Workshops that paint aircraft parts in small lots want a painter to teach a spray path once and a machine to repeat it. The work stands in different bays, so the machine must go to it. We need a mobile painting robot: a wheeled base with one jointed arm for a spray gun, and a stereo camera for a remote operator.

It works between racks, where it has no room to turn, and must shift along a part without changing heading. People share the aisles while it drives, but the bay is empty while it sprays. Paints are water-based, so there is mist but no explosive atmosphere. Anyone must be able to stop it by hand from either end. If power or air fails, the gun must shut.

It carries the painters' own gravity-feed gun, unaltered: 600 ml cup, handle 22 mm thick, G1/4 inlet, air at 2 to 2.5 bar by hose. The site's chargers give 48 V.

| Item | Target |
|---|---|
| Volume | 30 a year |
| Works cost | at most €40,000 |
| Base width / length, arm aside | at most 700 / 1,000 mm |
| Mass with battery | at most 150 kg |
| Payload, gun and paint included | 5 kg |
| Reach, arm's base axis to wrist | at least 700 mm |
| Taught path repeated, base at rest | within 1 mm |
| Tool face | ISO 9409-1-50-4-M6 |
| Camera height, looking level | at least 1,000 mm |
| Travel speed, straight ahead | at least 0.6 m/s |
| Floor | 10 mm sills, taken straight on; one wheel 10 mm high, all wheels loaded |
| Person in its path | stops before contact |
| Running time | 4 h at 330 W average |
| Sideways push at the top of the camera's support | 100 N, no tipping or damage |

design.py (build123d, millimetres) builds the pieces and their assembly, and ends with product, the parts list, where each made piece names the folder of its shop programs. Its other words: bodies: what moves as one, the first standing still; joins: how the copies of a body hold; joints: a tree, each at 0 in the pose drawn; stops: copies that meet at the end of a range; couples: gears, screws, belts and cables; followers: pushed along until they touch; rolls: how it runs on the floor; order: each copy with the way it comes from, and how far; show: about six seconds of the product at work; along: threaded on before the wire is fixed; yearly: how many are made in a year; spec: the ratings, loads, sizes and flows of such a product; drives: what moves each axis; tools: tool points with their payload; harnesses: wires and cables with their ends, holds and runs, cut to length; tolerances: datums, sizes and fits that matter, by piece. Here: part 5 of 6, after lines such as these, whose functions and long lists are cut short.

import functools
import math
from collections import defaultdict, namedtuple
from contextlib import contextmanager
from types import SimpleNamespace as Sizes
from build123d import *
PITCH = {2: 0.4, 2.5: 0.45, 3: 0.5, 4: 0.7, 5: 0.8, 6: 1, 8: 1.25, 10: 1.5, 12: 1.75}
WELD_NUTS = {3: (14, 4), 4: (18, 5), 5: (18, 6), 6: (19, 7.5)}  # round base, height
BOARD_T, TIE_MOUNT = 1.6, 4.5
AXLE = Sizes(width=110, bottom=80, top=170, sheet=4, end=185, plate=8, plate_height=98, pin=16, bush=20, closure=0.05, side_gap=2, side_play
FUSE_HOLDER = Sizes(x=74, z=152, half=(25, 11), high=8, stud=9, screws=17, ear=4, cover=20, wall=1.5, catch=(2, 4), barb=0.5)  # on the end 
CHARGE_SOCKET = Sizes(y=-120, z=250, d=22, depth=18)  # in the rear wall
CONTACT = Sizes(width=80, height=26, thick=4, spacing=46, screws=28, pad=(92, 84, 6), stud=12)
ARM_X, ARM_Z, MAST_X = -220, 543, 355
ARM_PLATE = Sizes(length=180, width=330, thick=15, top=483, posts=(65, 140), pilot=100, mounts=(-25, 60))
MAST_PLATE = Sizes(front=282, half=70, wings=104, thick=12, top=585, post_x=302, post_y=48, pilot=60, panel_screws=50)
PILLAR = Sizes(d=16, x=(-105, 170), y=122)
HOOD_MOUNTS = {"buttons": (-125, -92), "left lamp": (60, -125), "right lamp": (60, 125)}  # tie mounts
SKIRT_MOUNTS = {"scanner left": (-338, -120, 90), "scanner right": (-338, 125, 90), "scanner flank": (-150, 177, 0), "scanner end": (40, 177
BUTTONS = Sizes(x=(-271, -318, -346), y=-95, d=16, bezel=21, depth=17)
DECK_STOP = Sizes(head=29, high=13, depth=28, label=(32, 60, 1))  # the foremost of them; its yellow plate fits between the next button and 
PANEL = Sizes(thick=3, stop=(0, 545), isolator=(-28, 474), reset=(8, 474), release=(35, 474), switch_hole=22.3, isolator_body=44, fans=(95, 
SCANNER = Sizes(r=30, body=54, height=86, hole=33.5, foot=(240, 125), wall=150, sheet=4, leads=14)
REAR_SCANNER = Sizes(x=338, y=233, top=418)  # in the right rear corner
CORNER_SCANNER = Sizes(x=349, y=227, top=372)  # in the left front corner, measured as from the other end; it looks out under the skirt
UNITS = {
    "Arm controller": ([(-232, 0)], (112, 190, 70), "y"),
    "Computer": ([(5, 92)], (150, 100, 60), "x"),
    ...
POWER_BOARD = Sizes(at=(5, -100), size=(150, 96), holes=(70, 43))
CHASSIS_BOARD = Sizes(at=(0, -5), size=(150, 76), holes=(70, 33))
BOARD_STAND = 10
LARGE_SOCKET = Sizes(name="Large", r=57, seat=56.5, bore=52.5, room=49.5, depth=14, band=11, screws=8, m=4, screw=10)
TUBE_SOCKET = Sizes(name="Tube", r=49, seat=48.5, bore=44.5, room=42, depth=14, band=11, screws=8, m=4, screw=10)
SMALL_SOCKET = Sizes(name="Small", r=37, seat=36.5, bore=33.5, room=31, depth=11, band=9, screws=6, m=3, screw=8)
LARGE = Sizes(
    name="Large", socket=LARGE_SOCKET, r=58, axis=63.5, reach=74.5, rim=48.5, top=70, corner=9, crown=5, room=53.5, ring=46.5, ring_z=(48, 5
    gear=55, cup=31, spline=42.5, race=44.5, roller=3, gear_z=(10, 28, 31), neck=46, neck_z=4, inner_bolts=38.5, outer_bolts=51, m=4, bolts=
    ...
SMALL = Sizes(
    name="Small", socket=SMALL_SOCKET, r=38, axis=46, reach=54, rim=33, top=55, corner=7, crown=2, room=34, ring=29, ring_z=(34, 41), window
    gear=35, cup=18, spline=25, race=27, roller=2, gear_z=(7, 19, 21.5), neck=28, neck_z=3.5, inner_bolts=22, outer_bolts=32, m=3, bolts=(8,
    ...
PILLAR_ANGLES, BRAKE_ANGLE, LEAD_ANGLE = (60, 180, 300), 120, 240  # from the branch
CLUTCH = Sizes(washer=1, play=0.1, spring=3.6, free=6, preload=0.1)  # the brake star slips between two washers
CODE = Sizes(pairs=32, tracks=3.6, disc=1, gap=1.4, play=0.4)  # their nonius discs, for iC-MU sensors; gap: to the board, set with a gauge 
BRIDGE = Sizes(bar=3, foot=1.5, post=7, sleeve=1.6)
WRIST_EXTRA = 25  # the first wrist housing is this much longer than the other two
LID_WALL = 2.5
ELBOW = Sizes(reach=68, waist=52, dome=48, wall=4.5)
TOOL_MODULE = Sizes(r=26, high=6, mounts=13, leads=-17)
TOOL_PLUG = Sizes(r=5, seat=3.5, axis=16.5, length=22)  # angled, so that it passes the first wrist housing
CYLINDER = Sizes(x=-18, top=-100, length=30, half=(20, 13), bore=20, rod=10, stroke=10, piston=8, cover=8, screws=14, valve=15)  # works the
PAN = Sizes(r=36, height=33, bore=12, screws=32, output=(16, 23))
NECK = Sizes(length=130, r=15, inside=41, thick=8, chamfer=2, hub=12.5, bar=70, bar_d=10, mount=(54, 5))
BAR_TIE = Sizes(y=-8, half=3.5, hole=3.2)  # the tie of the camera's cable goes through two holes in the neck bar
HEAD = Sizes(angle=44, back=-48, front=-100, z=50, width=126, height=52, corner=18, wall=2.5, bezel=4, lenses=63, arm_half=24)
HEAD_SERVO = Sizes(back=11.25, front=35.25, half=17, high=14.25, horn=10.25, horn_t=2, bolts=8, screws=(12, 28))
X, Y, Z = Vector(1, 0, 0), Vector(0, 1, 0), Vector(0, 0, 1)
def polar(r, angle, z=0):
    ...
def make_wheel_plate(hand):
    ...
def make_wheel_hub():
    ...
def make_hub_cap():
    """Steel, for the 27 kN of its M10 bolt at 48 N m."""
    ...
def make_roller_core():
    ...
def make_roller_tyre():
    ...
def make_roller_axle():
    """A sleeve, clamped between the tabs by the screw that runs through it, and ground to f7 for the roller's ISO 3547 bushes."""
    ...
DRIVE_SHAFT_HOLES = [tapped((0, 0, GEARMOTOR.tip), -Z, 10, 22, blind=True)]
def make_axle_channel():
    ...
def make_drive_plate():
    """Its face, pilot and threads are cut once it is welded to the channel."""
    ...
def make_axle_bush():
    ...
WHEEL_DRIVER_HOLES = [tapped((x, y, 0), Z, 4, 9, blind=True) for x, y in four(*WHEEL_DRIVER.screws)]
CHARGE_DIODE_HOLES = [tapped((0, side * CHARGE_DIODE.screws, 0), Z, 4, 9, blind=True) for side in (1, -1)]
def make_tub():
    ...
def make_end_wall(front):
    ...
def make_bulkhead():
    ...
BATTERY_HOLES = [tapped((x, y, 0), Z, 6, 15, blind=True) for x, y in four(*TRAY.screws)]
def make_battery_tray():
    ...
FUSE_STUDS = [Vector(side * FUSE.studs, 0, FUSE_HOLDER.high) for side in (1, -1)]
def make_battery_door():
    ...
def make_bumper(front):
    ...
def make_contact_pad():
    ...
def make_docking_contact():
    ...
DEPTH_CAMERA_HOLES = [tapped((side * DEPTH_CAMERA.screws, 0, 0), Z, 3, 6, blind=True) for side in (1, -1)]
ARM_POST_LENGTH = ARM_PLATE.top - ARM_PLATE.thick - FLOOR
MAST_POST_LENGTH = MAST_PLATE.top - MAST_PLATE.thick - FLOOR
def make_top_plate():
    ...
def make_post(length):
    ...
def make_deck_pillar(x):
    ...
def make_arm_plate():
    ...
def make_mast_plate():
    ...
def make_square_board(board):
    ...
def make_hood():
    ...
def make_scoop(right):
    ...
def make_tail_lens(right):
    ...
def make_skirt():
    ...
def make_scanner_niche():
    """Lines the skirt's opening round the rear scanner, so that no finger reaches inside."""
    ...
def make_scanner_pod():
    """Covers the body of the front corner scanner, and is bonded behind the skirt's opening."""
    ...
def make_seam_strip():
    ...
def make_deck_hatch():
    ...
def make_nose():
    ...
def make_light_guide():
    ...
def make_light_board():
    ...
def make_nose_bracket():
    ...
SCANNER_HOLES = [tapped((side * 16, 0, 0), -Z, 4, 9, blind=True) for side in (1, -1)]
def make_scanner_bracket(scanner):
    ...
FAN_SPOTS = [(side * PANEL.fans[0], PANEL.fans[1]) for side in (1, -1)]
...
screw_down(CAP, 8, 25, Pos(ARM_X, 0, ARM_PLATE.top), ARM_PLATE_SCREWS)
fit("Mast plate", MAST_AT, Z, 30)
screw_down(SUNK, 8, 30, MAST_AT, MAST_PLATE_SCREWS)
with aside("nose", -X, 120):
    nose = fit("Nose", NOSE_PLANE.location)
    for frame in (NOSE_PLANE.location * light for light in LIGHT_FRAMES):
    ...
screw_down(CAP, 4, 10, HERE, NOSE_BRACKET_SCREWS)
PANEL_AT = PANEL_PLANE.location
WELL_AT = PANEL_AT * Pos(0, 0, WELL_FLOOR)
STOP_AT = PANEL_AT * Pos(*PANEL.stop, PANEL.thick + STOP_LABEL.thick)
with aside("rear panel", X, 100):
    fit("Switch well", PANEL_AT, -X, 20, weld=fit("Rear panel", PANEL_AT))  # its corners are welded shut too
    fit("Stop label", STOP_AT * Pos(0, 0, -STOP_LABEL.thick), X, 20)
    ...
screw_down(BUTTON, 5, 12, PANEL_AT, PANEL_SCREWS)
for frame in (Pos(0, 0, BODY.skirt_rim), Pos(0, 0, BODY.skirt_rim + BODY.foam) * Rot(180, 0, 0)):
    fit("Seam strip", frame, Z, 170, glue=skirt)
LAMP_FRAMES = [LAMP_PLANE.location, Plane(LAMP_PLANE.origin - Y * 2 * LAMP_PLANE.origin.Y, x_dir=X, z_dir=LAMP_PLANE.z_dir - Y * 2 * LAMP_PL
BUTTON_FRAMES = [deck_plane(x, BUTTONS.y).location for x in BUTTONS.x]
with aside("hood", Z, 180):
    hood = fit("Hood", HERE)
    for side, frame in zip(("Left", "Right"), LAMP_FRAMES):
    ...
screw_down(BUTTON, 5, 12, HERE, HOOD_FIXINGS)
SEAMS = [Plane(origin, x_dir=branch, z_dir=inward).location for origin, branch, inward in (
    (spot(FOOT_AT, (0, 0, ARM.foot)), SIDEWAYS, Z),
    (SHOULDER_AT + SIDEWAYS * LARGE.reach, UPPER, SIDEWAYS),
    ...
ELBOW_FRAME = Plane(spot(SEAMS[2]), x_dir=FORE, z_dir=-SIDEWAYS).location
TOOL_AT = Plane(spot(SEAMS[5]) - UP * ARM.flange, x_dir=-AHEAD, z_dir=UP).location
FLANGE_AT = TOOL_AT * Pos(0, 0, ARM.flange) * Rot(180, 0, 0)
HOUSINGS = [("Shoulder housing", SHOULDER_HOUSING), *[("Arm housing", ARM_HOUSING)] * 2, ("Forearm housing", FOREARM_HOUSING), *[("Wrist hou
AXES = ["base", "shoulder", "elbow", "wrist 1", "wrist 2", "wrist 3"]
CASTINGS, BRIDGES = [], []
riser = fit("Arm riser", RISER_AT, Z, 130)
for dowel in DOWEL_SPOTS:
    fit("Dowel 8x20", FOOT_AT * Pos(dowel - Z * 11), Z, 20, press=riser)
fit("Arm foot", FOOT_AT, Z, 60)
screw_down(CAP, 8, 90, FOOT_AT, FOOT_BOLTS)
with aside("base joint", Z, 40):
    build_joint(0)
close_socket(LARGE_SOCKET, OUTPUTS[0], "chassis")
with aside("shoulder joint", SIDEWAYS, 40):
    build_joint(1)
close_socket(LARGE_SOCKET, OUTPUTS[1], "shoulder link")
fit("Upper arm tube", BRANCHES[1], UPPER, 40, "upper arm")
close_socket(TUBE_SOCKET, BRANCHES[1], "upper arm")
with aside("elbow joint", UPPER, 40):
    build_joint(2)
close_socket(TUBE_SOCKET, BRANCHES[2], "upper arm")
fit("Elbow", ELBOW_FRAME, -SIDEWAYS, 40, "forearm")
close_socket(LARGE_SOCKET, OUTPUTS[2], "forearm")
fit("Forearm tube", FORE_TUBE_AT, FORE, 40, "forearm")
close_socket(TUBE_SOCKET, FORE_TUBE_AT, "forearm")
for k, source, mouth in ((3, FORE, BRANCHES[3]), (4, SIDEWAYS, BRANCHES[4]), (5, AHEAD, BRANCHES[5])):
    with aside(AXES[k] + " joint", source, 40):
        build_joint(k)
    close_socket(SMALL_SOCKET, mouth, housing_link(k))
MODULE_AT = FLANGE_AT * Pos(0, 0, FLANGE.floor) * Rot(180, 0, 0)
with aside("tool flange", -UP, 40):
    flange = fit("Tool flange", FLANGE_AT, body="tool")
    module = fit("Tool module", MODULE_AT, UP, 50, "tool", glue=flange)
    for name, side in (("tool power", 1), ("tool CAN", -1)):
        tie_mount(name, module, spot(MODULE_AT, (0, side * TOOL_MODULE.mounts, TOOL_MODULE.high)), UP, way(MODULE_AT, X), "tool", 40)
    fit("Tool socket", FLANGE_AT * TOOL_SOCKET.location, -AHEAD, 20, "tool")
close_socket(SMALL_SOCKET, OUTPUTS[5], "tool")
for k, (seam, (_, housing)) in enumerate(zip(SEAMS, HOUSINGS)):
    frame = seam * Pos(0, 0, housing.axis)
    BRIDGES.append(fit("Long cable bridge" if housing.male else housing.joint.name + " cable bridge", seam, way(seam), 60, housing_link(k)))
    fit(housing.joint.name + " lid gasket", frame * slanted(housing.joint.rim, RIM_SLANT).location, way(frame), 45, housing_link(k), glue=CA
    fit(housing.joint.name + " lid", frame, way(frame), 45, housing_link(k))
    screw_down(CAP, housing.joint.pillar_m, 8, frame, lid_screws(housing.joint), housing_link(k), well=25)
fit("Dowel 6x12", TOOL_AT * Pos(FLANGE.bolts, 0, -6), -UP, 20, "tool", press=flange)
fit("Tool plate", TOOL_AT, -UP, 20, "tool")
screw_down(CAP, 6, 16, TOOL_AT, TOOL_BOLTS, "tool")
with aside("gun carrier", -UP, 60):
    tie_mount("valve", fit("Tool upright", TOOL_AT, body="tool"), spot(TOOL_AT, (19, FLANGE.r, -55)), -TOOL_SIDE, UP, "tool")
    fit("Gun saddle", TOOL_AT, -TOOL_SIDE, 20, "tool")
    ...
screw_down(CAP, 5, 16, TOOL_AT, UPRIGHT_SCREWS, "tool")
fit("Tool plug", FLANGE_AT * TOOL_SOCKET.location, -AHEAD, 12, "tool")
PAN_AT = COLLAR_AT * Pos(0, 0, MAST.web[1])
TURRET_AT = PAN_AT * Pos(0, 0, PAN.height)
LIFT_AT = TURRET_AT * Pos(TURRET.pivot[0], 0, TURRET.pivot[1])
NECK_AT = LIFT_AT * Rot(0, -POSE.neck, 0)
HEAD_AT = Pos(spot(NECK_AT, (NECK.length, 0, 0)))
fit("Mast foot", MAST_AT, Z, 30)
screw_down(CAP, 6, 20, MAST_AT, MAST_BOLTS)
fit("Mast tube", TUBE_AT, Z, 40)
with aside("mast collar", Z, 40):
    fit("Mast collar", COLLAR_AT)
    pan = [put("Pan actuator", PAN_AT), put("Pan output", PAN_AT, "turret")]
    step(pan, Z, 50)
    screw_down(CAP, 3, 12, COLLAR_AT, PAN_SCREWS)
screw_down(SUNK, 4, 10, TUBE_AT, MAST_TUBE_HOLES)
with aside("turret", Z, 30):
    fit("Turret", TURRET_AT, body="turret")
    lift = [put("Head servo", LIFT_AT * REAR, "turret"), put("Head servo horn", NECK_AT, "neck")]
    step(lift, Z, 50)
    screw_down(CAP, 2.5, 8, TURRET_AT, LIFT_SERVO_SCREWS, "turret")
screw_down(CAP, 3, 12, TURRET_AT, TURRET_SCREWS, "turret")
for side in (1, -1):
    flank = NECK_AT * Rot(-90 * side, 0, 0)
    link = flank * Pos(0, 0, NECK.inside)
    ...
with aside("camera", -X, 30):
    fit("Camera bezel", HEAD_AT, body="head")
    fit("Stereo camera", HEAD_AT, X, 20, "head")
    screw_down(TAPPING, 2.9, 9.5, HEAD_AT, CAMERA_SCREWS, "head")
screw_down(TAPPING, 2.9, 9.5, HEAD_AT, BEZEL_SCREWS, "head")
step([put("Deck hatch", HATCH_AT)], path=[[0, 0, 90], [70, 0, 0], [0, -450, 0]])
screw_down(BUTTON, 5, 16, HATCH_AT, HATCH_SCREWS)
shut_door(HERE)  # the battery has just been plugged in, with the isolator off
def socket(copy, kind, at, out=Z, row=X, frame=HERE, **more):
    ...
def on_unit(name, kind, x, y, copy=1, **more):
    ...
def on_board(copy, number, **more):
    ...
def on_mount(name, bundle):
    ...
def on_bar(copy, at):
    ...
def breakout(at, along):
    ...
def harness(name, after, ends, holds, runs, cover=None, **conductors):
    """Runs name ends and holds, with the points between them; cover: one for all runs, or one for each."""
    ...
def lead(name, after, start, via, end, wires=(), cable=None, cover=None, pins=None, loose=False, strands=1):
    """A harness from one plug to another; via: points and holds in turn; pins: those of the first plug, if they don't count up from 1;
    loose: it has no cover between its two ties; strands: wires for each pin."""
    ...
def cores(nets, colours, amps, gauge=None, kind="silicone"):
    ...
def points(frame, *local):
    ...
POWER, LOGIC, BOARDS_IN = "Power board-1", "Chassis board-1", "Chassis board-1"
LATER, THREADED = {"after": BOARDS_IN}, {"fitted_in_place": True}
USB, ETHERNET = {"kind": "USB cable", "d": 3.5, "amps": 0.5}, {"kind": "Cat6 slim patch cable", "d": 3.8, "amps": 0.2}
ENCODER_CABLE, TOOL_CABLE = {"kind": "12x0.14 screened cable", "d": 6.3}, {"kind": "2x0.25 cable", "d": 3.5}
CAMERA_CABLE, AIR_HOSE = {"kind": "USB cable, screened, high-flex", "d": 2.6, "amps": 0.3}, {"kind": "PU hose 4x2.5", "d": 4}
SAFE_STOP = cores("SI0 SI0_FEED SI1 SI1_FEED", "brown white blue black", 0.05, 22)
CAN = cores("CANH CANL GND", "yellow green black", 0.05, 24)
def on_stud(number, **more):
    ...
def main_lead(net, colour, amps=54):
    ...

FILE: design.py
# ---------------------------------------------------------------- body
lead("contactor feed", BOARDS_IN, on_stud(3), [(88, -53, 365), (108, -52, 398)], on_unit("Contactor", "ferrule", 10, 10), main_lead("ON", "red", 50))
lead("contactor link", BOARDS_IN, on_unit("Contactor", "ferrule", 10, -8), [(132, -92, 397)], on_unit("Contactor", "ferrule", 10, 8, 2), main_lead("LINK", "orange", 50))
lead("contactor return", BOARDS_IN, on_stud(8), [(88, -131, 365), (108, -132, 398)], on_unit("Contactor", "ferrule", 10, -10, 2), main_lead("DRIVE", "orange", 50))
lead("converter", BOARDS_IN, on_board(POWER, 7), [(40, -58, 400), (110, -80, 470), (165, -108, 460), on_bar("Rear deck pillar-2", (PILLAR.x[1] + 10.6, -PILLAR.y, 425))],
     on_unit("Converter", "XT30", -15, -40), cores("GND AUX", "black red", 4, 18))
lead("arm supply", BOARDS_IN, on_board(POWER, 4), [(-72, -125, 355), (-100, -100, 328), on_mount("arm power", 5), (-155, -65, 370), (-178, -65, 415)],
     on_unit("Arm controller", "XT30", 34, -65), cores("GND ARM", "black red", 12, 16))
lead("logic supply", BOARDS_IN, on_unit("Converter", "Mini-Fit 2", -14, 32), [(180, -36, 385), (90, -32, 368)], on_board(LOGIC, 1), cores("IN GND", "yellow black", 5, 18))
lead("computer supply", BOARDS_IN, on_unit("Converter", "Micro-Fit 2", 2, 42), [(190, 10, 405), (90, 34, 405)], on_unit("Computer", "Micro-Fit 2", 62, -34), cores("+24V GND", "orange black", 2, 20))
lead("relay supply", BOARDS_IN, on_unit("Converter", "pluggable 3.81 2", 20, 36), [(215, 10, 425), (160, 50, 428)], on_unit("Safety relay", "pluggable 3.81 2", 20, -18), cores("+24V GND", "orange black", 1.2, 20))
for k, x in ((1, -18), (2, 0)):
    lead(f"contactor {k} coil", BOARDS_IN, on_unit("Safety relay", "Micro-Fit 2x2", x, -36), [(125 + x, 25, 415 + 20 * k), (112, 20 - 60 * k, 410 + 20 * k)], on_unit("Contactor", "Micro-Fit 2x2", -12, 16 * k - 24, k),
         cores("COIL GND MIRROR MIRROR_FEED", "violet black grey white", 0.3, 22), cover="twisted")
lead("head power", BOARDS_IN, on_board(LOGIC, 12), [(70, 35, 405), (98, 62, 425)], on_unit("Safety relay", "pluggable 3.81 2", -15, -18), cores("HEAD_12V HEAD_FEED", "red yellow", 2, 22))
lead("computer bus", BOARDS_IN, on_board(LOGIC, 6), [(-8, 30, 378), (-8, 45, 392)], on_unit("Computer", "JST XH 3", -13, -32), CAN, cover="twisted")
lead("router supply", BOARDS_IN, on_board(LOGIC, 7), [(70, 28, 355), (180, 28, 378)], on_unit("Router", "Micro-Fit 2", -22, -18), cores("ROUTER_12V GND", "yellow black", 1, 22))
lead("computer link", BOARDS_IN, on_unit("Computer", "RJ45", 58, 8), [(95, 95, 432), (175, 72, 428)], on_unit("Router", "RJ45", -22, 16), cable=ETHERNET)
lead("arm link", BOARDS_IN, on_unit("Arm controller", "RJ45", 26, 70), [(-183, 72, 430), (-158, 76, 360), on_mount("arm link", 4), (-88, 84, 360), (-66, 98, 424)], on_unit("Computer", "RJ45", -48, 12), cable=ETHERNET)
SCANNER_CABLE, SCANNER_CORES = {"kind": "4x0.14 cable", "d": 4}, cores("+24V GND OSSD1 OSSD2", "brown blue black white", 0.2)


def scanner_lead(name, scanner, frame, side):
    return socket(name + "-1", "lead", (scanner.x + 4 * side, scanner.y - SCANNER.r, scanner.top - SCANNER.leads), -Y, frame=frame)


lead("rear scanner", "@rear scanner", scanner_lead("Rear scanner", REAR_SCANNER, HERE, 1), [(325, 135, 406), (265, 82, 412)], on_unit("Router", "RJ45", 22, 16), cable=ETHERNET)
lead("rear scanner stop", "@rear scanner", scanner_lead("Rear scanner", REAR_SCANNER, HERE, -1),
     [(305, 140, 395), (215, 112, 375), on_bar("Rear deck pillar-1", (PILLAR.x[1] + 10.2, PILLAR.y, 415)), (165, 85, 462)], on_unit("Safety relay", "pluggable 3.81 4", 19, -36), SCANNER_CORES, SCANNER_CABLE)
harness("corner scanner", "@corner scanner",
        {"stop": scanner_lead("Corner scanner", CORNER_SCANNER, REAR, -1), "data": scanner_lead("Corner scanner", CORNER_SCANNER, REAR, 1),
         "relay": on_unit("Safety relay", "pluggable 3.81 4", 15, 18), "router": on_unit("Router", "RJ45", 0, 16)},
        {name: on_mount(name, 7.8) for name in SKIRT_MOUNTS},
        [["stop", "scanner left"], ["data", "scanner left"], ["scanner left", "scanner right", (-315, 172, 322), "scanner flank", "scanner end"],
         ["scanner end", (125, 172, 365), (142, 140, 440), "relay"], ["scanner end", (185, 168, 335), (210, 105, 405), "router"]],
        cables=[{**SCANNER_CABLE, "from": "stop", "to": "relay", "cores": [[net, str(pin), str(pin), colour, amps] for pin, (net, colour, amps) in enumerate(SCANNER_CORES, 1)]},
                {**ETHERNET, "from": "data", "to": "router"}])
harness("stop button", "@rear panel",
        {"stop": socket("Emergency stop button-1", "Micro-Fit 2x2", (0, 0, -45), -Z, frame=STOP_AT), "reset": socket("Reset button-1", "solder", (*PANEL.reset, -BUTTONS.depth), -Z, frame=WELL_AT, pitch=5),
         "relay": on_unit("Safety relay", "pluggable 3.81 6", 13, 36)},
        {"fork": breakout((350, 5, 440), Z), "tie": on_mount("stop", 5)},
        [["stop", (360, 2, 520), "fork"], ["reset", (368, 7, 472), "fork"], ["fork", (345, 3, 350), "tie", (272, 20, 365), (235, 95, 435), (165, 105, 432), "relay"]], "yellow sleeve",
        wires=[[net, f"stop.{pin}" if pin < 5 else f"reset.{pin - 4}", f"relay.{pin}", wire, amps]
               for pin, (net, wire, amps) in enumerate(cores("S11 S12 S21 S22 S33 S34", "brown white blue black grey pink", 0.05, 22), 1)])
lead("stop signal", BOARDS_IN, on_unit("Safety relay", "pluggable 3.81 4", -15, 20),
     [(108, 130, 428), (75, 154, 365), on_mount("stop signal", 4), (-65, 154, 345), (-90, 120, 430), (-165, 48, 438)], on_unit("Arm controller", "pluggable 3.81 4", 34, 40), SAFE_STOP, cover="yellow sleeve")
lead("isolator", "@rear panel", socket("Main isolator-1", "ferrule", (PANEL.isolator[0], PANEL.isolator[1] - 10, -45), -Z, frame=WELL_AT),
     [(345, -42, 438), (345, -92, 360), on_mount("isolator", 7.2), (268, -135, 335), (205, -155, 345), on_bar("Rear deck pillar-2", (PILLAR.x[1], -11.8 - PILLAR.y, 390)), (135, -112, 440), (88, -92, 405)],
     on_stud(2), main_lead("ON", "red"))
harness("fans", "@rear panel",
        {"board": on_board(LOGIC, 10), **{f"fan{k}": socket(f"Fan-{k}", "lead", (x, y - PANEL.fan / 2, -10), -Y, frame=PANEL_AT) for k, (x, y) in enumerate(FAN_SPOTS, 1)}},
        {"tie": on_mount("fans", 3), "fork": breakout((365, -12, 365), (1, 0, 1))},
        [["board", (50, -48, 348), (135, -36, 322), "tie", (300, -16, 320), "fork"], ["fork", (425, 85, 428), "fan1"], ["fork", (425, -85, 428), "fan2"]], "twisted",
        wires=[[net, f"board.{2 * k + pin - 2}", f"fan{k}.{pin}", wire, amps] for k in (1, 2) for pin, (net, wire, amps) in enumerate(cores("LAMP_12V FAN", "red black", 0.15, 26), 1)])
harness("nose lights", "@nose", {"board": on_board(LOGIC, 8), **{f"light{k}": on_board(f"Light board-{k}", 1) for k in (1, 2)}},
        {"tie": on_mount("nose", 3), "fork": breakout((-310, 100, 345), (-1, 0, 0.5))},
        [["board", (-65, 36, 352), (-115, 98, 335), "tie", (-250, 110, 325), "fork"], ["fork", (-335, 0, 380), (-350, -150, 402), "light1"], ["fork", (-355, 155, 420), "light2"]],
        wires=[[net, f"board.{2 * k + pin - 2}", f"light{k}.{pin}", wire, amps] for k in (1, 2) for pin, (net, wire, amps) in enumerate(cores("LAMP_12V>+12V NOSE>GND", "red black", 0.05, 26), 1)])
HOOD_LOADS = [("lamp1", "LAMP_12V TAIL"), ("lamp2", "LAMP_12V TAIL"), *[(f"button{k}", f"BUTTON_{k} GND") for k in (1, 2, 3)]]
harness("hood", MOUNTS["right lamp"][0],
        {"board": on_board(LOGIC, 9, after="@hood"), **{f"lamp{k}": socket(f"Tail lamp-{k}", "lead", (-16, 0, -3), -X, Y, frame) for k, frame in enumerate(LAMP_FRAMES, 1)},
         **{f"button{k}": socket(f"Deck button-{k}", "solder", (0, 0, -BUTTONS.depth), -Z, Y, frame, pitch=5) for k, frame in enumerate(BUTTON_FRAMES[:2], 1)},
         "button3": socket("Deck stop button-1", "solder", (0, 0, -DECK_STOP.depth), -Z, Y, BUTTON_FRAMES[2], pitch=2.4),
         "relay": on_unit("Safety relay", "pluggable 3.81 4", -16, 36, after="@hood")},
        {"fork": breakout((-20, -45, 480), Z), "split": breakout((-235, -105, 505), X), **{name: on_mount(name, 5.5 if name == "buttons" else 3) for name in HOOD_MOUNTS}},
        [["board", "fork"], ["fork", (10, -115, 540), "left lamp", (190, -165, 545), "lamp1"], ["fork", (0, 105, 535), "right lamp", (190, 165, 545), "lamp2"], ["fork", (-80, -88, 525), "buttons", "split"],
         ["split", "button1"], ["split", (-295, -108, 490), "button2"], ["split", (-300, -118, 495), (-325, -110, 470), "button3"], ["fork", (30, 40, 490), (90, 120, 430), "relay"]], [None] * 7 + ["yellow sleeve"],
        wires=[[net, f"board.{2 * k + pin}", f"{load}.{pin}", wire, amps] for k, (load, nets) in enumerate(HOOD_LOADS) for pin, (net, wire, amps) in enumerate(cores(nets, "red black", 0.06, 26), 1)]
        + [[net, f"button3.{pin + 2}", f"relay.{pin}", wire, amps] for pin, (net, wire, amps) in enumerate(cores("S41 S42 S51 S52", "brown white blue grey", 0.05, 24), 1)])

# ---------------------------------------------------------------- arm
JOINT_BOARDS = [f"{housing.joint.name} joint board-{k % 3 + 1}" for k, (_, housing) in enumerate(HOUSINGS)]


def crest(housing):
    """How high the wires arch over a joint board's plugs."""
    return housing.axis + housing.joint.top - LID_WALL - 4


def on_bridge(k, post, side, bundle):
    at = bridge_posts(HOUSINGS[k][1])[post] + (0, side * (BRIDGE.bar + bundle + 0.2) / 2, BRIDGE.foot / 2)
    return {"tie": BRIDGES[k], "at": numbers(spot(SEAMS[k], at)), "along": numbers(way(SEAMS[k])), "after": BRIDGES[k]}


def up_the_tube(k, side, bundle):
    housing, y = HOUSINGS[k][1], side * (bundle / 2 + 0.3)
    joint = housing.joint
    return [*points(SEAMS[k], (0, y, -joint.socket.depth), (0, y, joint.cam_z), (0, y, joint.case_z)), on_bridge(k, 0, side, bundle),
            spot(SEAMS[k], (-joint.bus[0] / 2, side * joint.bus[1], crest(housing)))]


def out_of_the_branch(k, side, bundle):
    housing = HOUSINGS[k][1]
    joint, y = housing.joint, side * housing.joint.bus[1]
    return [spot(SEAMS[k], ((joint.bus[0] + bridge_posts(housing)[1].X) / 2, y, crest(housing))), on_bridge(k, 1, side, bundle), spot(SEAMS[k], (joint.r, y, housing.axis + 5))]


for k, (axis, seam, board) in enumerate(zip(AXES, SEAMS, JOINT_BOARDS)):
    joint, copy = HOUSINGS[k][1].joint, k % 3 + 1
    edge, z, closed = (joint.board + joint.room) / 2, board_z(joint), f"{joint.name} output encoder ring-{copy}"
    over = lambda plug, rise: points(seam, polar(edge, plug[1], z - 2), polar(edge, plug[1], z + rise - 6), polar((edge + plug[0]) / 2, plug[1], z + rise))
    lead(axis + " motor", closed, socket(f"{joint.name} stator-{copy}", "lead", polar(joint.lead[0], LEAD_ANGLE, joint.stator_z[1]), frame=seam),
         points(seam, polar(joint.lead[0] + 3, LEAD_ANGLE + 6, joint.shield_z + 6)) + over(joint.plugs["J3"], 24 if k < 3 else 16), on_board(board, 3, **THREADED),
         cores("U V W", "brown black grey", *((9, 18) if k < 3 else (1.5, 24))))
    lead(axis + " brake", closed, socket(f"{joint.name} brake solenoid-{copy}", "lead", (joint.solenoid[1], 0, coil_z(joint) + 3), X, Y, seam * Rot(0, 0, BRAKE_ANGLE)),
         over(joint.plugs["J4"], 15), on_board(board, 4), cores("+12V BRAKE", "red blue", 0.2, 26))
# Each pair: its side of the bridges, the controller's plug, the boards' sockets toward tube, branch and wrists, and (amps, gauge, bundle) before and after the elbow.
for title, side, plug, (tube, branch, outlet), nets, colours, sizes in (
        ("power", 1, "XT30", (1, 2, 7), "GND +48V", "black red", ((12, 16, 4), (4.5, 22, 2.3))),
        ("CAN", -1, "JST GH 2", (5, 6, 5), "CANH CANL", "yellow green", ((0.05, 26, 1.8),) * 2)):
    (heavy, light), (thick, thin) = [cores(nets, colours, amps, gauge, "PTFE flex") for amps, gauge, _ in sizes], [(side, bundle) for *_, bundle in sizes]
    fused = [(net.replace("+48V", "WRIST>+48V"), *wire) for net, *wire in light]
    source = ARM_X + ARM_PLATE.mounts[0] - UNITS["Arm controller"][0][0][0]
    for name, after, start, via, end, wires in (
            ("base", "@base joint", on_unit("Arm controller", plug, source, side * 86), [on_mount("base " + title, thick[1]), (ARM_X - 5, side * 15, ARM_PLATE.top), *up_the_tube(0, *thick)], (0, tube), heavy),
            ("shoulder", "@shoulder joint", on_board(JOINT_BOARDS[0], branch), out_of_the_branch(0, *thick) + up_the_tube(1, *thick), (1, tube), heavy),
            ("upper arm", "@elbow joint", on_board(JOINT_BOARDS[1], branch), out_of_the_branch(1, *thick) + out_of_the_branch(2, *thick)[::-1], (2, branch), heavy),
            ("forearm", "Forearm tube-1", on_board(JOINT_BOARDS[2], outlet),
             up_the_tube(2, *thin)[::-1] + points(ELBOW_FRAME, (15, 4 * side, ELBOW_AXIS - 14), (ELBOW.reach, 4 * side, ELBOW_AXIS)) + out_of_the_branch(3, *thin)[::-1], (3, branch), fused),
            *[(AXES[k], f"@{AXES[k]} joint", on_board(JOINT_BOARDS[k - 1], tube), (out_of_the_branch(k, *thin) + up_the_tube(k - 1, *thin))[::-1], (k, branch), light) for k in (4, 5)],
            ("tool", "@tool flange", socket("Tool module-1", "lead", (TOOL_MODULE.leads, side * TOOL_MODULE.mounts, TOOL_MODULE.high), Z, Y, MODULE_AT),
             [{**on_mount("tool " + title, thin[1]), "after": MOUNTS["tool CAN"][0]}, spot(MODULE_AT, (11, 6 * side, 16)), *up_the_tube(5, *thin)], (5, tube), light)):
        split_up = (name, title) == ("shoulder", "power")
        lead(f"{name} {title}", after, start, via, on_board(JOINT_BOARDS[end[0]], end[1]), cores(nets, colours, 6, 20, "PTFE flex") if split_up else wires,
             cover="twisted", loose=name not in ("upper arm", "forearm"), strands=1 + split_up)
lead("tool socket", "Tool socket-1", socket("Tool socket-1", "lead", (0, 0, -7), -Z, Y, FLANGE_AT * TOOL_SOCKET.location), [], socket("Tool module-1", "JST GH 2", (18, 0, TOOL_MODULE.high), Z, Y, MODULE_AT),
     cores("+12V VALVE", "brown blue", 0.1, 26))
lead("trigger valve", "Tool plug-1", socket("Tool socket-1", "M8 8", (TOOL_PLUG.length, 0, TOOL_PLUG.axis), X, Y, FLANGE_AT * TOOL_SOCKET.location, drawn="Tool plug-1"),
     [spot(TOOL_AT, (39, 16, -22)), on_mount("valve", 3.5)], socket("Trigger valve-1", "lead", (VALVE_FACE - 5, 6, CYLINDER.top), frame=TOOL_AT),
     cores("+12V VALVE", "brown blue", 0.1), TOOL_CABLE, pins=(5, 4))
lead("trigger air", "@gun carrier", socket("Air inlet-1", "fitting", BRANCH.origin, BRANCH.z_dir, X, TOOL_AT), points(TOOL_AT, (9, -46, -55), (9, -44, -92)),
     socket("Trigger valve-1", "fitting", (VALVE_FACE - CYLINDER.valve / 2, -10, CYLINDER.top - 15), -Y, X, TOOL_AT), cable=AIR_HOSE)

# ---------------------------------------------------------------- mast and head
SERVO_NETS = ("GND HEAD_12V HEAD_A HEAD_B", "black red yellow green")
lead("mast bus", "@mast collar", on_board(LOGIC, 4), [(90, 14, 380), (250, 14, 455), on_bar("Mast post-1", (MAST_PLATE.post_x + 12, 25.7, 520)), (MAST_X - 8, 8, MAST_PLATE.top), spot(PAN_AT, (0, 19, -60))],
     socket("Pan actuator-1", "lead", (0, 19, 0), -Z, frame=PAN_AT), cores(*SERVO_NETS, 2, 22), cover="twisted")
lead("lift servo", "@turret", socket("Pan actuator-1", "lead", (0, -21, 0), -Z, frame=PAN_AT),
     points(PAN_AT, (0, -12, -22), (2, -4, 0), (5, -4, PAN.height)) + points(TURRET_AT, (9, -5, 40), (-8, -8, 64)), socket("Head servo-1", "JST EH 4", (16, 10, HEAD_SERVO.high), frame=LIFT_AT * REAR),
     cores(*SERVO_NETS, 1.5, 24))
lead("tilt servo", "Neck link-2", socket("Head servo-1", "JST EH 4", (16, -10, HEAD_SERVO.high), frame=LIFT_AT * REAR),
     [spot(TURRET_AT, (-10, 12, 72)), on_mount("tilt servo", 3.2), spot(NECK_AT, (85, 28, 9))], socket("Head servo-2", "JST EH 4", (8, 12, HEAD_SERVO.high), frame=HEAD_AT * TILT_SERVO.location),
     cores(*SERVO_NETS, 0.8, 24))
NECK_TIE = {"tie": "Neck bar-1", "at": numbers(spot(NECK_AT, (NECK.bar, BAR_TIE.y, (NECK.bar_d + CAMERA_CABLE["d"]) / 2 + 0.2))), "along": numbers(way(NECK_AT, X))}
lead("stereo camera", "Neck link-2", on_unit("Computer", "USB-C", 35, -32),
     [(70, 40, 440), (250, -14, 475), on_bar("Mast post-2", (MAST_PLATE.post_x + 12, -26.3, 520)), (MAST_X - 6, -6, MAST_PLATE.top), *points(PAN_AT, (2, 3, -30), (5, 4, PAN.height)),
      spot(TURRET_AT, (14, 2, 35)), NECK_TIE, *points(HEAD_AT, (-32, -4, 5), (-40, 0, 34), (HEAD.back - 8, 0, HEAD.z - 7))],
     socket("Stereo camera-1", "JST GH 5", (HEAD.front + 12 + BOARD_T, 0, HEAD.z - 6.5), X, Y, HEAD_AT), cable=CAMERA_CABLE)


# ================================================================ pieces
STEEL, ALUMINIUM, SHEET_ALUMINIUM, CAST = "mild steel S235", "aluminium 6061-T6", "aluminium 5052-H32", "aluminium A356"  # the foundry delivers it treated to T6
BLACK, SILVER, GREY, BLUE, BRIGHT = "#24272b paint", "#b4b2b6 paint", "#8b8c8e paint", "#a3c9e2 paint", "aluminium"


def made(material, finish):
    return {"material": material, "finish": finish}


def thread(male, m, start, end, pitch=None):
    return {"male": male, "d": m, "pitch": pitch or PITCH[m], "from": numbers(start), "to": numbers(end)}


def bought(what, material, finish, grams, holes=(), threads=()):
    threads = [*threads, *[thread(False, hole.thread[0], hole.at, hole.at + hole.along * hole.thread[1]) for hole in holes]]
    return {"bought": what, "material": material, "finish": finish, "grams": grams, **({"threads": threads} if threads else {})}


def inlet_thread(male, length):
    return thread(male, G_QUARTER.d, INLET.origin, INLET.origin - INLET.z_dir * length, G_QUARTER.pitch)


def weld_nut(m, grams):
    return bought(f"round-base weld nut M{m}, unplated", STEEL, BLACK, grams, threads=[thread(False, m, Z * 0, Z * WELD_NUTS[m][1])])


def hex_pillar(m, length, stud, material="steel", finish="zinc steel"):
    threads = [thread(True, m, Z * 0, Z * -stud), thread(False, m, Z * length, Z * (length - 7))]
    return bought(f"hexagon pillar M{m} x {length}, male-female, stud {stud}", material, finish, round(m * m * length / 50, 1), threads=threads)


GEARMOTOR_UNIT = "servo gearmotor 48 V 400 W, 57 N m at the output, planetary gearbox 50:1, 1024-pulse encoder, Hall sensors, power-off brake"
LARGE_GEAR = "strain wave reducer size 25, 100:1, hollow, with crossed roller bearing"
SMALL_GEAR = "strain wave reducer size 14, 100:1, hollow, with crossed roller bearing"
LARGE_MOTOR, SMALL_MOTOR = "frameless servo motor 76 x 26, 48 V, 1.5 N m", "frameless servo motor 46 x 18, 48 V, 0.3 N m"
LARGE_BRAKE = "spring-applied solenoid pin brake 12 V 2 W, holds 2 N m"
SMALL_BRAKE = "spring-applied solenoid pin brake 12 V 1 W, holds 0.5 N m"
LARGE_RING, SMALL_RING = [f"absolute nonius encoder magnet ring, {CODE.pairs}/{CODE.pairs - 1} pole pairs, {joint.pole} mm poles, on a set-screw hub" for joint in (LARGE, SMALL)]
PAN_UNIT = "hollow-shaft servo actuator 12 V, 5 N m peak, two ball bearings, absolute encoder"
HEAD_SERVO_UNIT = "bus servo 12 V, 4.1 N m stall, absolute encoder, with horn and idler"
CYLINDER_UNIT = "single-acting air cylinder 20 x 10, spring return, with normally closed 3/2 solenoid valve 12 V 1 W"
SAFETY_SCANNER = "safety laser scanner 270 degrees, 24 V 4 W, 70 ms, two OSSD outputs, Ethernet for its ranges"
GUN_UNIT = "gravity-feed spray gun, 1.0 mm nozzle, 600 ml cup, sprung trigger, G1/4 inlet"

PIECES = {
    "Tub": made(STEEL, BLACK),
    "Front wall": made(STEEL, BLACK),
    "Rear wall": made(STEEL, BLACK),
    "Bulkhead": made(STEEL, BLACK),
    "Battery tray": made(STEEL, BLACK),
    "Axle channel": made(STEEL, BLACK),
    "Drive plate": made(STEEL, BLACK),
    "Axle bush": made("phosphor bronze", "bronze"),
    "Front bumper": made(STEEL, "#3a3e42 paint"),
    "Rear bumper": made(STEEL, "#3a3e42 paint"),
    "Battery door": made(STEEL, "#3a3e42 paint"),
    "Contact pad": made("acetal (POM)", "#3a3e42 plastic"),
    "Docking contact": made("brass C260", "nickel"),
    "Right-hand wheel plate": made(SHEET_ALUMINIUM, BRIGHT),
    "Left-hand wheel plate": made(SHEET_ALUMINIUM, BRIGHT),
    "Wheel hub": made(ALUMINIUM, BRIGHT),
    "Hub cap": made("steel C45", "#77777a paint"),
    "Roller core": made(ALUMINIUM, BRIGHT),
    "Roller tyre": made("TPU", "black rubber"),
    "Roller axle": made("stainless steel 304", "steel"),
    "Top plate": made(ALUMINIUM, BLACK),
    "Arm post": made("aluminium 6063-T6", BRIGHT),
    "Mast post": made("aluminium 6063-T6", BRIGHT),
    "Front deck pillar": made(ALUMINIUM, BRIGHT),
    "Rear deck pillar": made(ALUMINIUM, BRIGHT),
    "Arm plate": made(ALUMINIUM, BRIGHT),
    "Mast plate": made(ALUMINIUM, BRIGHT),
    "Power board": made("FR4", "green plastic"),
    "Chassis board": made("FR4", "green plastic"),
    "Hood": made("ABS", SILVER),
    "Skirt": made("ABS", "#9c9ea0 paint"),
    "Seam strip": made("foam", "black rubber"),
    "Scanner niche": made("PA12", "black plastic"),
    "Scanner pod": made("PA12", "#9c9ea0 paint"),
    "Left scoop": made("PA12", "black plastic"),
    "Right scoop": made("PA12", "black plastic"),
    "Left tail lens": made("PETG", "#b3121f plastic"),
    "Right tail lens": made("PETG", "#b3121f plastic"),
    "Deck hatch": made(SHEET_ALUMINIUM, "#35363a paint"),
    "Nose": made("ABS", "#0c0d12 plastic"),
    "Light guide": made("PETG", "#2a35d8 plastic"),
    "Light board": made("FR4", "black plastic"),
    "Nose bracket": made(SHEET_ALUMINIUM, BRIGHT),
    "Scanner bracket": made(SHEET_ALUMINIUM, BRIGHT),
    "Corner bracket": made(SHEET_ALUMINIUM, BRIGHT),
    "Rear panel": made(SHEET_ALUMINIUM, BLACK),
    "Switch well": made(SHEET_ALUMINIUM, BLACK),
    "Arm riser": made(ALUMINIUM, BLACK),
    "Arm foot": made(ALUMINIUM, BRIGHT),
    "Shoulder housing": made(CAST, GREY),
    "Arm housing": made(CAST, GREY),
    "Forearm housing": made(CAST, GREY),
    "Wrist housing": made(CAST, GREY),
    "Elbow": made(CAST, GREY),
    "Upper arm tube": made(ALUMINIUM, BRIGHT),
    "Forearm tube": made(ALUMINIUM, BRIGHT),
    "Tool flange": made(ALUMINIUM, BRIGHT),
    "Large seam band": made("rubber EPDM", "black rubber"),
    "Tube seam band": made("rubber EPDM", "black rubber"),
    "Small seam band": made("rubber EPDM", "black rubber"),
    "Large lid": made("PA12", BLUE),
    "Small lid": made("PA12", BLUE),
    "Large lid gasket": made("foam", "black rubber"),
    "Small lid gasket": made("foam", "black rubber"),
    "Large output flange": made("aluminium 7075-T6", BRIGHT),
    "Small output flange": made("aluminium 7075-T6", BRIGHT),
    "Large centre tube": made("stainless steel 304", "steel"),
    "Small centre tube": made("stainless steel 304", "steel"),
    "Large motor case": made(ALUMINIUM, BRIGHT),
    "Small motor case": made(ALUMINIUM, BRIGHT),
    "Large end shield": made(ALUMINIUM, BRIGHT),
    "Small end shield": made(ALUMINIUM, BRIGHT),
    "Large rotor shaft": made("alloy steel 42CrMo4", "steel"),
    "Small rotor shaft": made("alloy steel 42CrMo4", "steel"),
    "Large brake star": made("wear steel 450 HB", "steel"),
    "Small brake star": made("wear steel 450 HB", "steel"),
    "Large clutch washer": made("phosphor bronze", "bronze"),
    "Small clutch washer": made("phosphor bronze", "bronze"),
    "Large joint board": made("FR4", "green plastic"),
    "Small joint board": made("FR4", "green plastic"),
    "Large cable bridge": made("PA12", "black plastic"),
    "Small cable bridge": made("PA12", "black plastic"),
    "Long cable bridge": made("PA12", "black plastic"),
    "Tool plate": made(ALUMINIUM, BRIGHT),
    "Tool upright": made(ALUMINIUM, BRIGHT),
    "Gun saddle": made(ALUMINIUM, BLACK),
    "Saddle cap": made(ALUMINIUM, BLACK),
    "Cylinder spacer": made(ALUMINIUM, BRIGHT),
    "Mast foot": made(ALUMINIUM, SILVER),
    "Mast tube": made(ALUMINIUM, SILVER),
    "Mast collar": made(ALUMINIUM, SILVER),
    "Turret": made("PA12", SILVER),
    "Neck link": made(ALUMINIUM, BRIGHT),
    "Neck hub": made(ALUMINIUM, BLACK),
    "Neck bar": made(ALUMINIUM, BLACK),
    "Head arm": made("PA12", SILVER),
    "Camera case": made("PA12", "#101114 paint"),
    "Camera bezel": made("PA12", SILVER),

    "Wheel gearmotor": bought(GEARMOTOR_UNIT, "steel", BLACK, 3400),
    "Gearmotor shaft": bought(GEARMOTOR_UNIT, "steel", "steel", 650, DRIVE_SHAFT_HOLES),
    "Wheel key": bought("parallel key DIN 6885 A 8x7x40", "steel", "steel", 17),
    "Roller bearing": bought("flanged plain bearing 10 x 12 x 10, PTFE-lined bronze", "bronze", "bronze", 4),
    "Roller screw": {"bought": "ISO4762 M6x100"},
    "Axle pin": bought("shoulder screw ISO 7379 16x120, M12", "steel", "blackened steel", 240, threads=[thread(True, 12, Z * -120, Z * -138)]),
    "Locknut M5": {"bought": "ISO7040 M5"},
    "Locknut M6": {"bought": "ISO7040 M6"},
    "Locknut M12": {"bought": "ISO7040 M12"},
    "Weld nut M3": weld_nut(3, 1.5),
    "Weld nut M4": weld_nut(4, 2.5),
    "Weld nut M5": weld_nut(5, 3),
    "Weld nut M6": weld_nut(6, 3.5),
    "Dowel 8x20": {"bought": "ISO2338 8x20"},
    "Dowel 6x12": {"bought": "ISO2338 6x12"},
    "Set screw M2.5x3": {"bought": "ISO4026 M2.5x3"},

    "Collar screw": bought("shoulder screw DIN 923 M4x3", "steel", "zinc steel", 2, threads=[thread(True, 4, Z * -3.1, Z * -9.1)]),
    "Axle buffer": {"bought": "FOOT 20x10"},
    "Grommet": bought("open grommet for a 50 mm hole in 8 mm plate", "rubber", "black rubber", 9),
    "Bumper grommet": bought("open grommet for a 28 mm hole in 3 mm sheet", "rubber", "black rubber", 3),
    "Tie mount": bought("self-adhesive cable tie mount 19 x 19", "PA6", "white plastic", 1),
    "Edge strip": bought("U-section edge strip for 3 mm sheet, 200 long", "rubber EPDM", "black rubber", 11),
    "Static strap": bought("antistatic trailing strap 25 x 3, conductive rubber", "rubber", "black rubber", 12),
    "Battery": bought("LiFePO4 battery 48 V 30 Ah, 60 A, with thermistor, a BMS that protects it and wakes on a charger, and sockets SB50 (load), XT90 (charge) and CAN",
                      "plastic", "#2b4a7a plastic", 14000, BATTERY_HOLES),
    "Main fuse": bought("MIDI bolt-down fuse 80 A 58 V", "copper", "dark grey plastic", 5),
    "Charge fuse": bought("MIDI bolt-down fuse 30 A 58 V", "copper", "dark grey plastic", 5),
    "Fuse holder": bought("MIDI fuse holder 58 V 150 A, two insulated M5 studs", "PA6", "black plastic", 18, threads=[thread(True, 5, stud, stud + Z * FUSE_HOLDER.stud) for stud in FUSE_STUDS]),
    "Fuse cover": bought("snap-on cover for a MIDI fuse holder", "PA6", "black plastic", 5),
    "Charge diode": bought("ideal-diode module with two inputs, 60 V 30 A, screw terminals", "aluminium", BLACK, 160, CHARGE_DIODE_HOLES),
    "Charge socket": bought("two-pole panel socket 22 mm, 60 V 30 A, with screw cap", "plastic", "black plastic", 25, threads=[thread(True, 22, Z * 0, Z * -CHARGE_SOCKET.depth, 1)]),
    "Contact stud": hex_pillar(4, CONTACT.stud, CONTACT.thick, "brass", "nickel"),
    "Wheel driver": bought("dual servo driver 48 V 2 x 15 A, 30 A peak, CAN, with 24 V brake outputs, a 24 V brake release input and two-channel safe stop input", "aluminium", BLACK, 750, WHEEL_DRIVER_HOLES),
    "Arm controller": bought("DC-fed arm motion controller 48 V 12 A, Ethernet and CAN (120 ohm terminator), with brake chopper and two stop inputs", "aluminium", BRIGHT, 1400),
    "Computer": bought("fanless embedded computer 24 V 45 W", "aluminium", BLACK, 1100),
    "Contactor": bought("DC contactor 48 V 100 A with precharge and mirror contact, 24 V coil", "plastic", "black plastic", 200),
    "Safety relay": bought("configurable safety relay 24 V with four two-channel inputs, six instant and three 1 s delayed contacts, monitored reset, feedback loop and a radio stop receiver", "plastic", "#e2c019 plastic", 340),
    "Converter": bought("DC/DC converter 48 V to 24 V 5 A and 12 V 8 A", "aluminium", BRIGHT, 420),
    "Router": bought("5G router 12 V 10 W with four internal antennas and a PoE Ethernet switch", "plastic", "dark grey plastic", 240),
    "Depth camera": bought("depth camera, USB 5 V 2 W", "aluminium", BRIGHT, 90, DEPTH_CAMERA_HOLES),
    "Front scanner": bought("laser scanner 10 m, 12 V 1 W", "plastic", "black plastic", 50),
    "Rear scanner": bought(SAFETY_SCANNER + ", 0.5 m leads", "plastic", "black plastic", 250, SCANNER_HOLES),
    "Corner scanner": bought(SAFETY_SCANNER + ", 1.5 m leads", "plastic", "black plastic", 250, SCANNER_HOLES),
    "Fan": bought("fan 60 x 15, 12 V 1.5 W", "plastic", "black plastic", 35, FAN_HOLES),
    "Filter cover": bought("filter cover for a 60 mm fan", "plastic", "black plastic", 12),
    "Filter mat": bought("paint mist filter mat G4, 56 x 5", "felt", "white felt", 1),
    "Tail lamp": bought("red LED module 12 V 0.7 W", "plastic", "white plastic", 8),
    "Emergency stop button": bought("emergency stop button 22 mm, two NC contacts, 24 V 3 A", "plastic", "#c0281e plastic", 45, threads=[thread(True, 22, Z * 0, Z * -14, 1)]),
    "Stop label": bought("yellow backing disc 60 mm for a 22 mm emergency stop", "plastic", "#e2c019 plastic", 3),
    "Deck stop label": bought("self-adhesive yellow backing plate 32 x 60 for a 16 mm emergency stop", "plastic", "#e2c019 plastic", 2),
    "Main isolator": bought("battery isolator switch 22 mm, 60 V 100 A", "plastic", "black plastic", 120, threads=[thread(True, 22, Z * -PANEL.thick, Z * 8, 1)]),
    "Panel nut M22": bought("panel nut M22 x 1", "brass", "nickel", 6, threads=[thread(False, 22, Z * 0, Z * 3, 1)]),
    "Deck button": bought("push button switch 16 mm, 36 V 2 A", "plastic", "black plastic", 12, threads=[thread(True, 16, Z * 0, Z * -BUTTONS.depth, 1)]),
    "Reset button": bought("push button switch 16 mm, blue, 36 V 2 A", "plastic", "#2a55c8 plastic", 12, threads=[thread(True, 16, Z * 0, Z * -BUTTONS.depth, 1)]),
    "Brake release button": bought("push button switch 16 mm, momentary, 36 V 3 A", "plastic", "white plastic", 12, threads=[thread(True, 16, Z * 0, Z * -BUTTONS.depth, 1)]),
    "Deck stop button": bought("emergency stop button 16 mm, red, two NC contacts and one signal contact, 24 V 1 A", "plastic", "#c0281e plastic", 18,
                               threads=[thread(True, 16, Z * 0, Z * -BUTTONS.depth, 1)]),
    "Panel nut M16": bought("panel nut M16 x 1", "brass", "nickel", 3, threads=[thread(False, 16, Z * 0, Z * 3, 1)]),
    "Board pillar M3x10": hex_pillar(3, BOARD_STAND, 6),
    "Large board pillar": hex_pillar(3, LARGE.pillar_lengths[0], 12),
    "Small board pillar": hex_pillar(2.5, SMALL.pillar_lengths[0], 10),
    "Large lid pillar": hex_pillar(3, LARGE.pillar_lengths[1], 6),
    "Small lid pillar": hex_pillar(2.5, SMALL.pillar_lengths[1], 6),
    "Long lid pillar": hex_pillar(2.5, SMALL.pillar_lengths[1] + WRIST_EXTRA, 6),
    "Bearing 6805 inner ring": {"bought": "BEARING 6805"},
    "Bearing 6805 outer ring": {"bought": "BEARING 6805"},
    "Bearing 6803 inner ring": {"bought": "BEARING 6803"},
    "Bearing 6803 outer ring": {"bought": "BEARING 6803"},
    "Large stator": bought(LARGE_MOTOR, "steel", "copper", 480),
    "Large rotor": bought(LARGE_MOTOR, "steel", "steel", 165),
    "Small stator": bought(SMALL_MOTOR, "steel", "copper", 125),
    "Small rotor": bought(SMALL_MOTOR, "steel", "steel", 30),
    "Large flexspline": bought(LARGE_GEAR, "steel", "steel", 110),
    "Large circular spline": bought(LARGE_GEAR, "steel", "steel", 195),
    "Large wave generator": bought(LARGE_GEAR, "steel", "steel", 165),
    "Large crossed roller inner ring": bought(LARGE_GEAR, "steel", "steel", 425, inner_ring_holes(LARGE)),
    "Large crossed roller outer ring": bought(LARGE_GEAR, "steel", "steel", 420),
    "Small flexspline": bought(SMALL_GEAR, "steel", "steel", 42),
    "Small circular spline": bought(SMALL_GEAR, "steel", "steel", 48),
    "Small wave generator": bought(SMALL_GEAR, "steel", "steel", 38),
    "Small crossed roller inner ring": bought(SMALL_GEAR, "steel", "steel", 110, inner_ring_holes(SMALL)),
    "Small crossed roller outer ring": bought(SMALL_GEAR, "steel", "steel", 135),
    "Large lip seal": bought("rotary lip seal 92 x 110 x 3.5, NBR", "rubber NBR", "black rubber", 9),
    "Small lip seal": bought("rotary lip seal 56 x 70 x 3, NBR", "rubber NBR", "black rubber", 4),
    "Large inner seal": bought("rotary lip seal G 20 x 26 x 4, NBR", "rubber NBR", "black rubber", 1.8),
    "Small inner seal": bought("rotary lip seal G 14 x 20 x 3, NBR", "rubber NBR", "black rubber", 1),
    "Large tube bush": bought("plain bearing 15 x 17 x 10, PTFE-lined bronze", "bronze", "bronze", 4),
    "Small tube bush": bought("plain bearing 10 x 12 x 8, PTFE-lined bronze", "bronze", "bronze", 2),
    "Large lead grommet": bought("sleeve grommet for a 10 mm hole", "silicone", "black rubber", 0.2),
    "Small lead grommet": bought("sleeve grommet for a 6.5 mm hole", "silicone", "black rubber", 0.1),
    "Large wave spring": {**bought(f"multi-turn wave spring 24.5 x 30.8, 4 turns of 0.7, free {CLUTCH.free} mm, 310 N at {CLUTCH.spring} mm", "spring steel", "steel", 6), "flexible": True},
    "Small wave spring": {**bought(f"multi-turn wave spring 16.5 x 20.8, 6 turns of 0.4, free {CLUTCH.free} mm, 78 N at {CLUTCH.spring} mm", "spring steel", "steel", 2.4), "flexible": True},
    "Large snap ring": {**bought("snap ring SW 24 for shafts", "spring steel", "blackened steel", 1.2), "flexible": True},
    "Small snap ring": {**bought("snap ring SW 16 for shafts", "spring steel", "blackened steel", 0.8), "flexible": True},
    "Large brake solenoid": bought(LARGE_BRAKE, "steel", "zinc steel", 18),
    "Large brake pin": bought(LARGE_BRAKE, "steel", "steel", 1),
    "Small brake solenoid": bought(SMALL_BRAKE, "steel", "zinc steel", 11),
    "Small brake pin": bought(SMALL_BRAKE, "steel", "steel", 0.5),
    "Large motor encoder ring": bought(LARGE_RING + ", bore 24", "steel", "blackened steel", 11, [motor_ring_hole(LARGE)]),
    "Small motor encoder ring": bought(SMALL_RING + ", bore 16", "steel", "blackened steel", 7, [motor_ring_hole(SMALL)]),
    "Large output encoder ring": bought(LARGE_RING + ", bore 15", "steel", "blackened steel", 10, [output_ring_hole(LARGE)]),
    "Small output encoder ring": bought(SMALL_RING + ", bore 10", "steel", "blackened steel", 8, [output_ring_hole(SMALL)]),
    "Tool module": bought("potted CAN tool I/O module with 120 ohm terminator, 48 V to 12 V 2 A, whose outputs go off when the bus falls silent", "plastic", "black plastic", 20),
    "Tool socket": bought("M8 x 1 panel socket, 8 pins, with leads", "brass", "nickel", 6, threads=[thread(True, 8, Z * a, Z * b, TOOL_SOCKET_HOLE.fine) for a, b in ((0, -7), (3, 9))]),
    "Tool plug": bought("angled M8 x 1 plug, 8 pins, moulded onto its cable", "plastic", "black plastic", 6, threads=[thread(False, 8, Z * TOOL_PLUG.seat, Z * 9, TOOL_SOCKET_HOLE.fine)]),
    "Spray gun": bought(GUN_UNIT, "aluminium", "#d9820f paint", 300, threads=[inlet_thread(False, G_QUARTER.length + 2)]),
    "Air cap": bought(GUN_UNIT, "aluminium", "chrome", 45),
    "Needle knob": bought(GUN_UNIT, "aluminium", "chrome", 8),
    "Fan knob": bought(GUN_UNIT, "aluminium", "chrome", 4),
    "Air inlet": bought("G1/4 swivel elbow with quick-coupling plug and 4 mm push-in branch", "steel", "blackened steel", 60, threads=[inlet_thread(True, G_QUARTER.length)]),
    "Gun trigger": bought(GUN_UNIT, "steel", "chrome", 25),
    "Paint cup": bought(GUN_UNIT, "plastic", "white plastic", 55),
    "Cup lid": bought(GUN_UNIT, "plastic", "white plastic", 35),
    "Trigger cylinder": bought(CYLINDER_UNIT, "aluminium", BLACK, 70, CYLINDER_HOLES),
    "Trigger rod": bought(CYLINDER_UNIT, "steel", "steel", 25),
    "Trigger valve": bought(CYLINDER_UNIT, "plastic", "black plastic", 18),
    "Pan actuator": bought(PAN_UNIT, "aluminium", BLACK, 260, PAN_CASE_HOLES),
    "Pan output": bought(PAN_UNIT, "aluminium", BRIGHT, 80, PAN_OUTPUT_HOLES),
    "Head servo": bought(HEAD_SERVO_UNIT, "aluminium", BLACK, 72, HEAD_SERVO_HOLES),
    "Head servo horn": bought(HEAD_SERVO_UNIT, "steel", "steel", 14, HEAD_HORN_HOLES),
    "Stereo camera": bought("stereo camera module, 63 mm base, USB 5 V 1.5 W", "plastic", "black plastic", 30),
    **FASTENERS,
}
for name, piece in PIECES.items():
    if "bought" not in piece:
        piece["folder"] = name.lower().replace(" ", "_").replace("-", "_")
TOLERANCES = {
    "Drive plate": {"features": [{"at": [0, 0, -AXLE.plate / 2], "size": "H7"}]},
    **{f"{joint.name} centre tube": {"features": [{"at": [joint.journal / 2, 0, joint.case_z], "size": "js7"}]} for joint in (LARGE, SMALL)},  # f7 on the bush's size
}


def copies(name, piece):
    return [place * piece for place in PLACES[name]]


if __name__ == "__main__":
    assembly = Compound(children=[
        *copies("Tub", make_tub()),  # Tub
        *copies("Front wall", make_end_wall(front=True)),  # Front wall
        *copies("Rear wall", make_end_wall(front=False)),  # Rear wall
        *copies("Bulkhead", make_bulkhead()),  # Bulkhead
        *copies("Battery tray", make_battery_tray()),  # Battery tray
        *copies("Axle channel", make_axle_channel()),  # Axle channel
        *copies("Drive plate", make_drive_plate()),  # Drive plate
        *copies("Axle bush", make_axle_bush()),  # Axle bush
        *copies("Front bumper", make_bumper(front=True)),  # Front bumper
        *copies("Rear bumper", make_bumper(front=False)),  # Rear bumper
        *copies("Battery door", make_battery_door()),  # Battery door
        *copies("Contact pad", make_contact_pad()),  # Contact pad
        *copies("Docking contact", make_docking_contact()),  # Docking contact
        *copies("Right-hand wheel plate", make_wheel_plate(1)),  # Right-hand wheel plate
        *copies("Left-hand wheel plate", make_wheel_plate(-1)),  # Left-hand wheel plate
        *copies("Wheel hub", make_wheel_hub()),  # Wheel hub
        *copies("Hub cap", make_hub_cap()),  # Hub cap
        *copies("Roller core", make_roller_core()),  # Roller core
        *copies("Roller tyre", make_roller_tyre()),  # Roller tyre
        *copies("Roller axle", make_roller_axle()),  # Roller axle
        *copies("Top plate", make_top_plate()),  # Top plate
        *copies("Arm post", make_post(ARM_POST_LENGTH)),  # Arm post
        *copies("Mast post", make_post(MAST_POST_LENGTH)),  # Mast post
        *copies("Front deck pillar", make_deck_pillar(PILLAR.x[0])),  # Front deck pillar
        *copies("Rear deck pillar", make_deck_pillar(PILLAR.x[1])),  # Rear deck pillar
        *copies("Arm plate", make_arm_plate()),  # Arm plate
        *copies("Mast plate", make_mast_plate()),  # Mast plate
        *copies("Power board", make_square_board(POWER_BOARD)),  # Power board
        *copies("Chassis board", make_square_board(CHASSIS_BOARD)),  # Chassis board
        *copies("Hood", make_hood()),  # Hood
        *copies("Skirt", make_skirt()),  # Skirt
        *copies("Seam strip", make_seam_strip()),  # Seam strip
        *copies("Scanner niche", make_scanner_niche()),  # Scanner niche
        *copies("Scanner pod", make_scanner_pod()),  # Scanner pod
        *copies("Left scoop", make_scoop(right=False)),  # Left scoop
        *copies("Right scoop", make_scoop(right=True)),  # Right scoop
        *copies("Left tail lens", make_tail_lens(right=False)),  # Left tail lens
        *copies("Right tail lens", make_tail_lens(right=True)),  # Right tail lens
        *copies("Deck hatch", make_deck_hatch()),  # Deck hatch
        *copies("Nose", make_nose()),  # Nose
        *copies("Light guide", make_light_guide()),  # Light guide
        *copies("Light board", make_light_board()),  # Light board
        *copies("Nose bracket", make_nose_bracket()),  # Nose bracket
        *copies("Scanner bracket", make_scanner_bracket(REAR_SCANNER)),  # Scanner bracket
        *copies("Corner bracket", make_scanner_bracket(CORNER_SCANNER)),  # Corner bracket
        *copies("Rear panel", make_rear_panel()),  # Rear panel
        *copies("Switch well", make_switch_well()),  # Switch well
        *copies("Arm riser", make_arm_riser()),  # Arm riser
        *copies("Arm foot", make_arm_foot()),  # Arm foot
        *copies("Shoulder housing", make_housing(SHOULDER_HOUSING)),  # Shoulder housing
        *copies("Arm housing", make_housing(ARM_HOUSING)),  # Arm housing
        *copies("Forearm housing", make_housing(FOREARM_HOUSING)),  # Forearm housing
        *copies("Wrist housing", make_housing(WRIST_HOUSING)),  # Wrist housing
        *copies("Elbow", make_elbow()),  # Elbow
        *copies("Upper arm tube", make_upper_arm_tube()),  # Upper arm tube
        *copies("Forearm tube", make_forearm_tube()),  # Forearm tube
        *copies("Tool flange", make_tool_flange()),  # Tool flange
        *copies("Large seam band", make_band(LARGE_SOCKET)),  # Large seam band
        *copies("Tube seam band", make_band(TUBE_SOCKET)),  # Tube seam band
        *copies("Small seam band", make_band(SMALL_SOCKET)),  # Small seam band
        *copies("Large lid", make_lid(LARGE)),  # Large lid
        *copies("Small lid", make_lid(SMALL)),  # Small lid
        *copies("Large lid gasket", make_lid_gasket(LARGE)),  # Large lid gasket
        *copies("Small lid gasket", make_lid_gasket(SMALL)),  # Small lid gasket
        *copies("Large output flange", make_output_flange(LARGE)),  # Large output flange
        *copies("Small output flange", make_output_flange(SMALL)),  # Small output flange
        *copies("Large centre tube", make_centre_tube(LARGE)),  # Large centre tube
        *copies("Small centre tube", make_centre_tube(SMALL)),  # Small centre tube
        *copies("Large motor case", make_motor_case(LARGE)),  # Large motor case
        *copies("Small motor case", make_motor_case(SMALL)),  # Small motor case
        *copies("Large end shield", make_end_shield(LARGE)),  # Large end shield
        *copies("Small end shield", make_end_shield(SMALL)),  # Small end shield
        *copies("Large rotor shaft", make_rotor_shaft(LARGE)),  # Large rotor shaft
        *copies("Small rotor shaft", make_rotor_shaft(SMALL)),  # Small rotor shaft
        *copies("Large brake star", make_brake_star(LARGE)),  # Large brake star
        *copies("Small brake star", make_brake_star(SMALL)),  # Small brake star
        *copies("Large clutch washer", make_clutch_washer(LARGE)),  # Large clutch washer
        *copies("Small clutch washer", make_clutch_washer(SMALL)),  # Small clutch washer
        *copies("Large joint board", make_joint_board(LARGE)),  # Large joint board
        *copies("Small joint board", make_joint_board(SMALL)),  # Small joint board
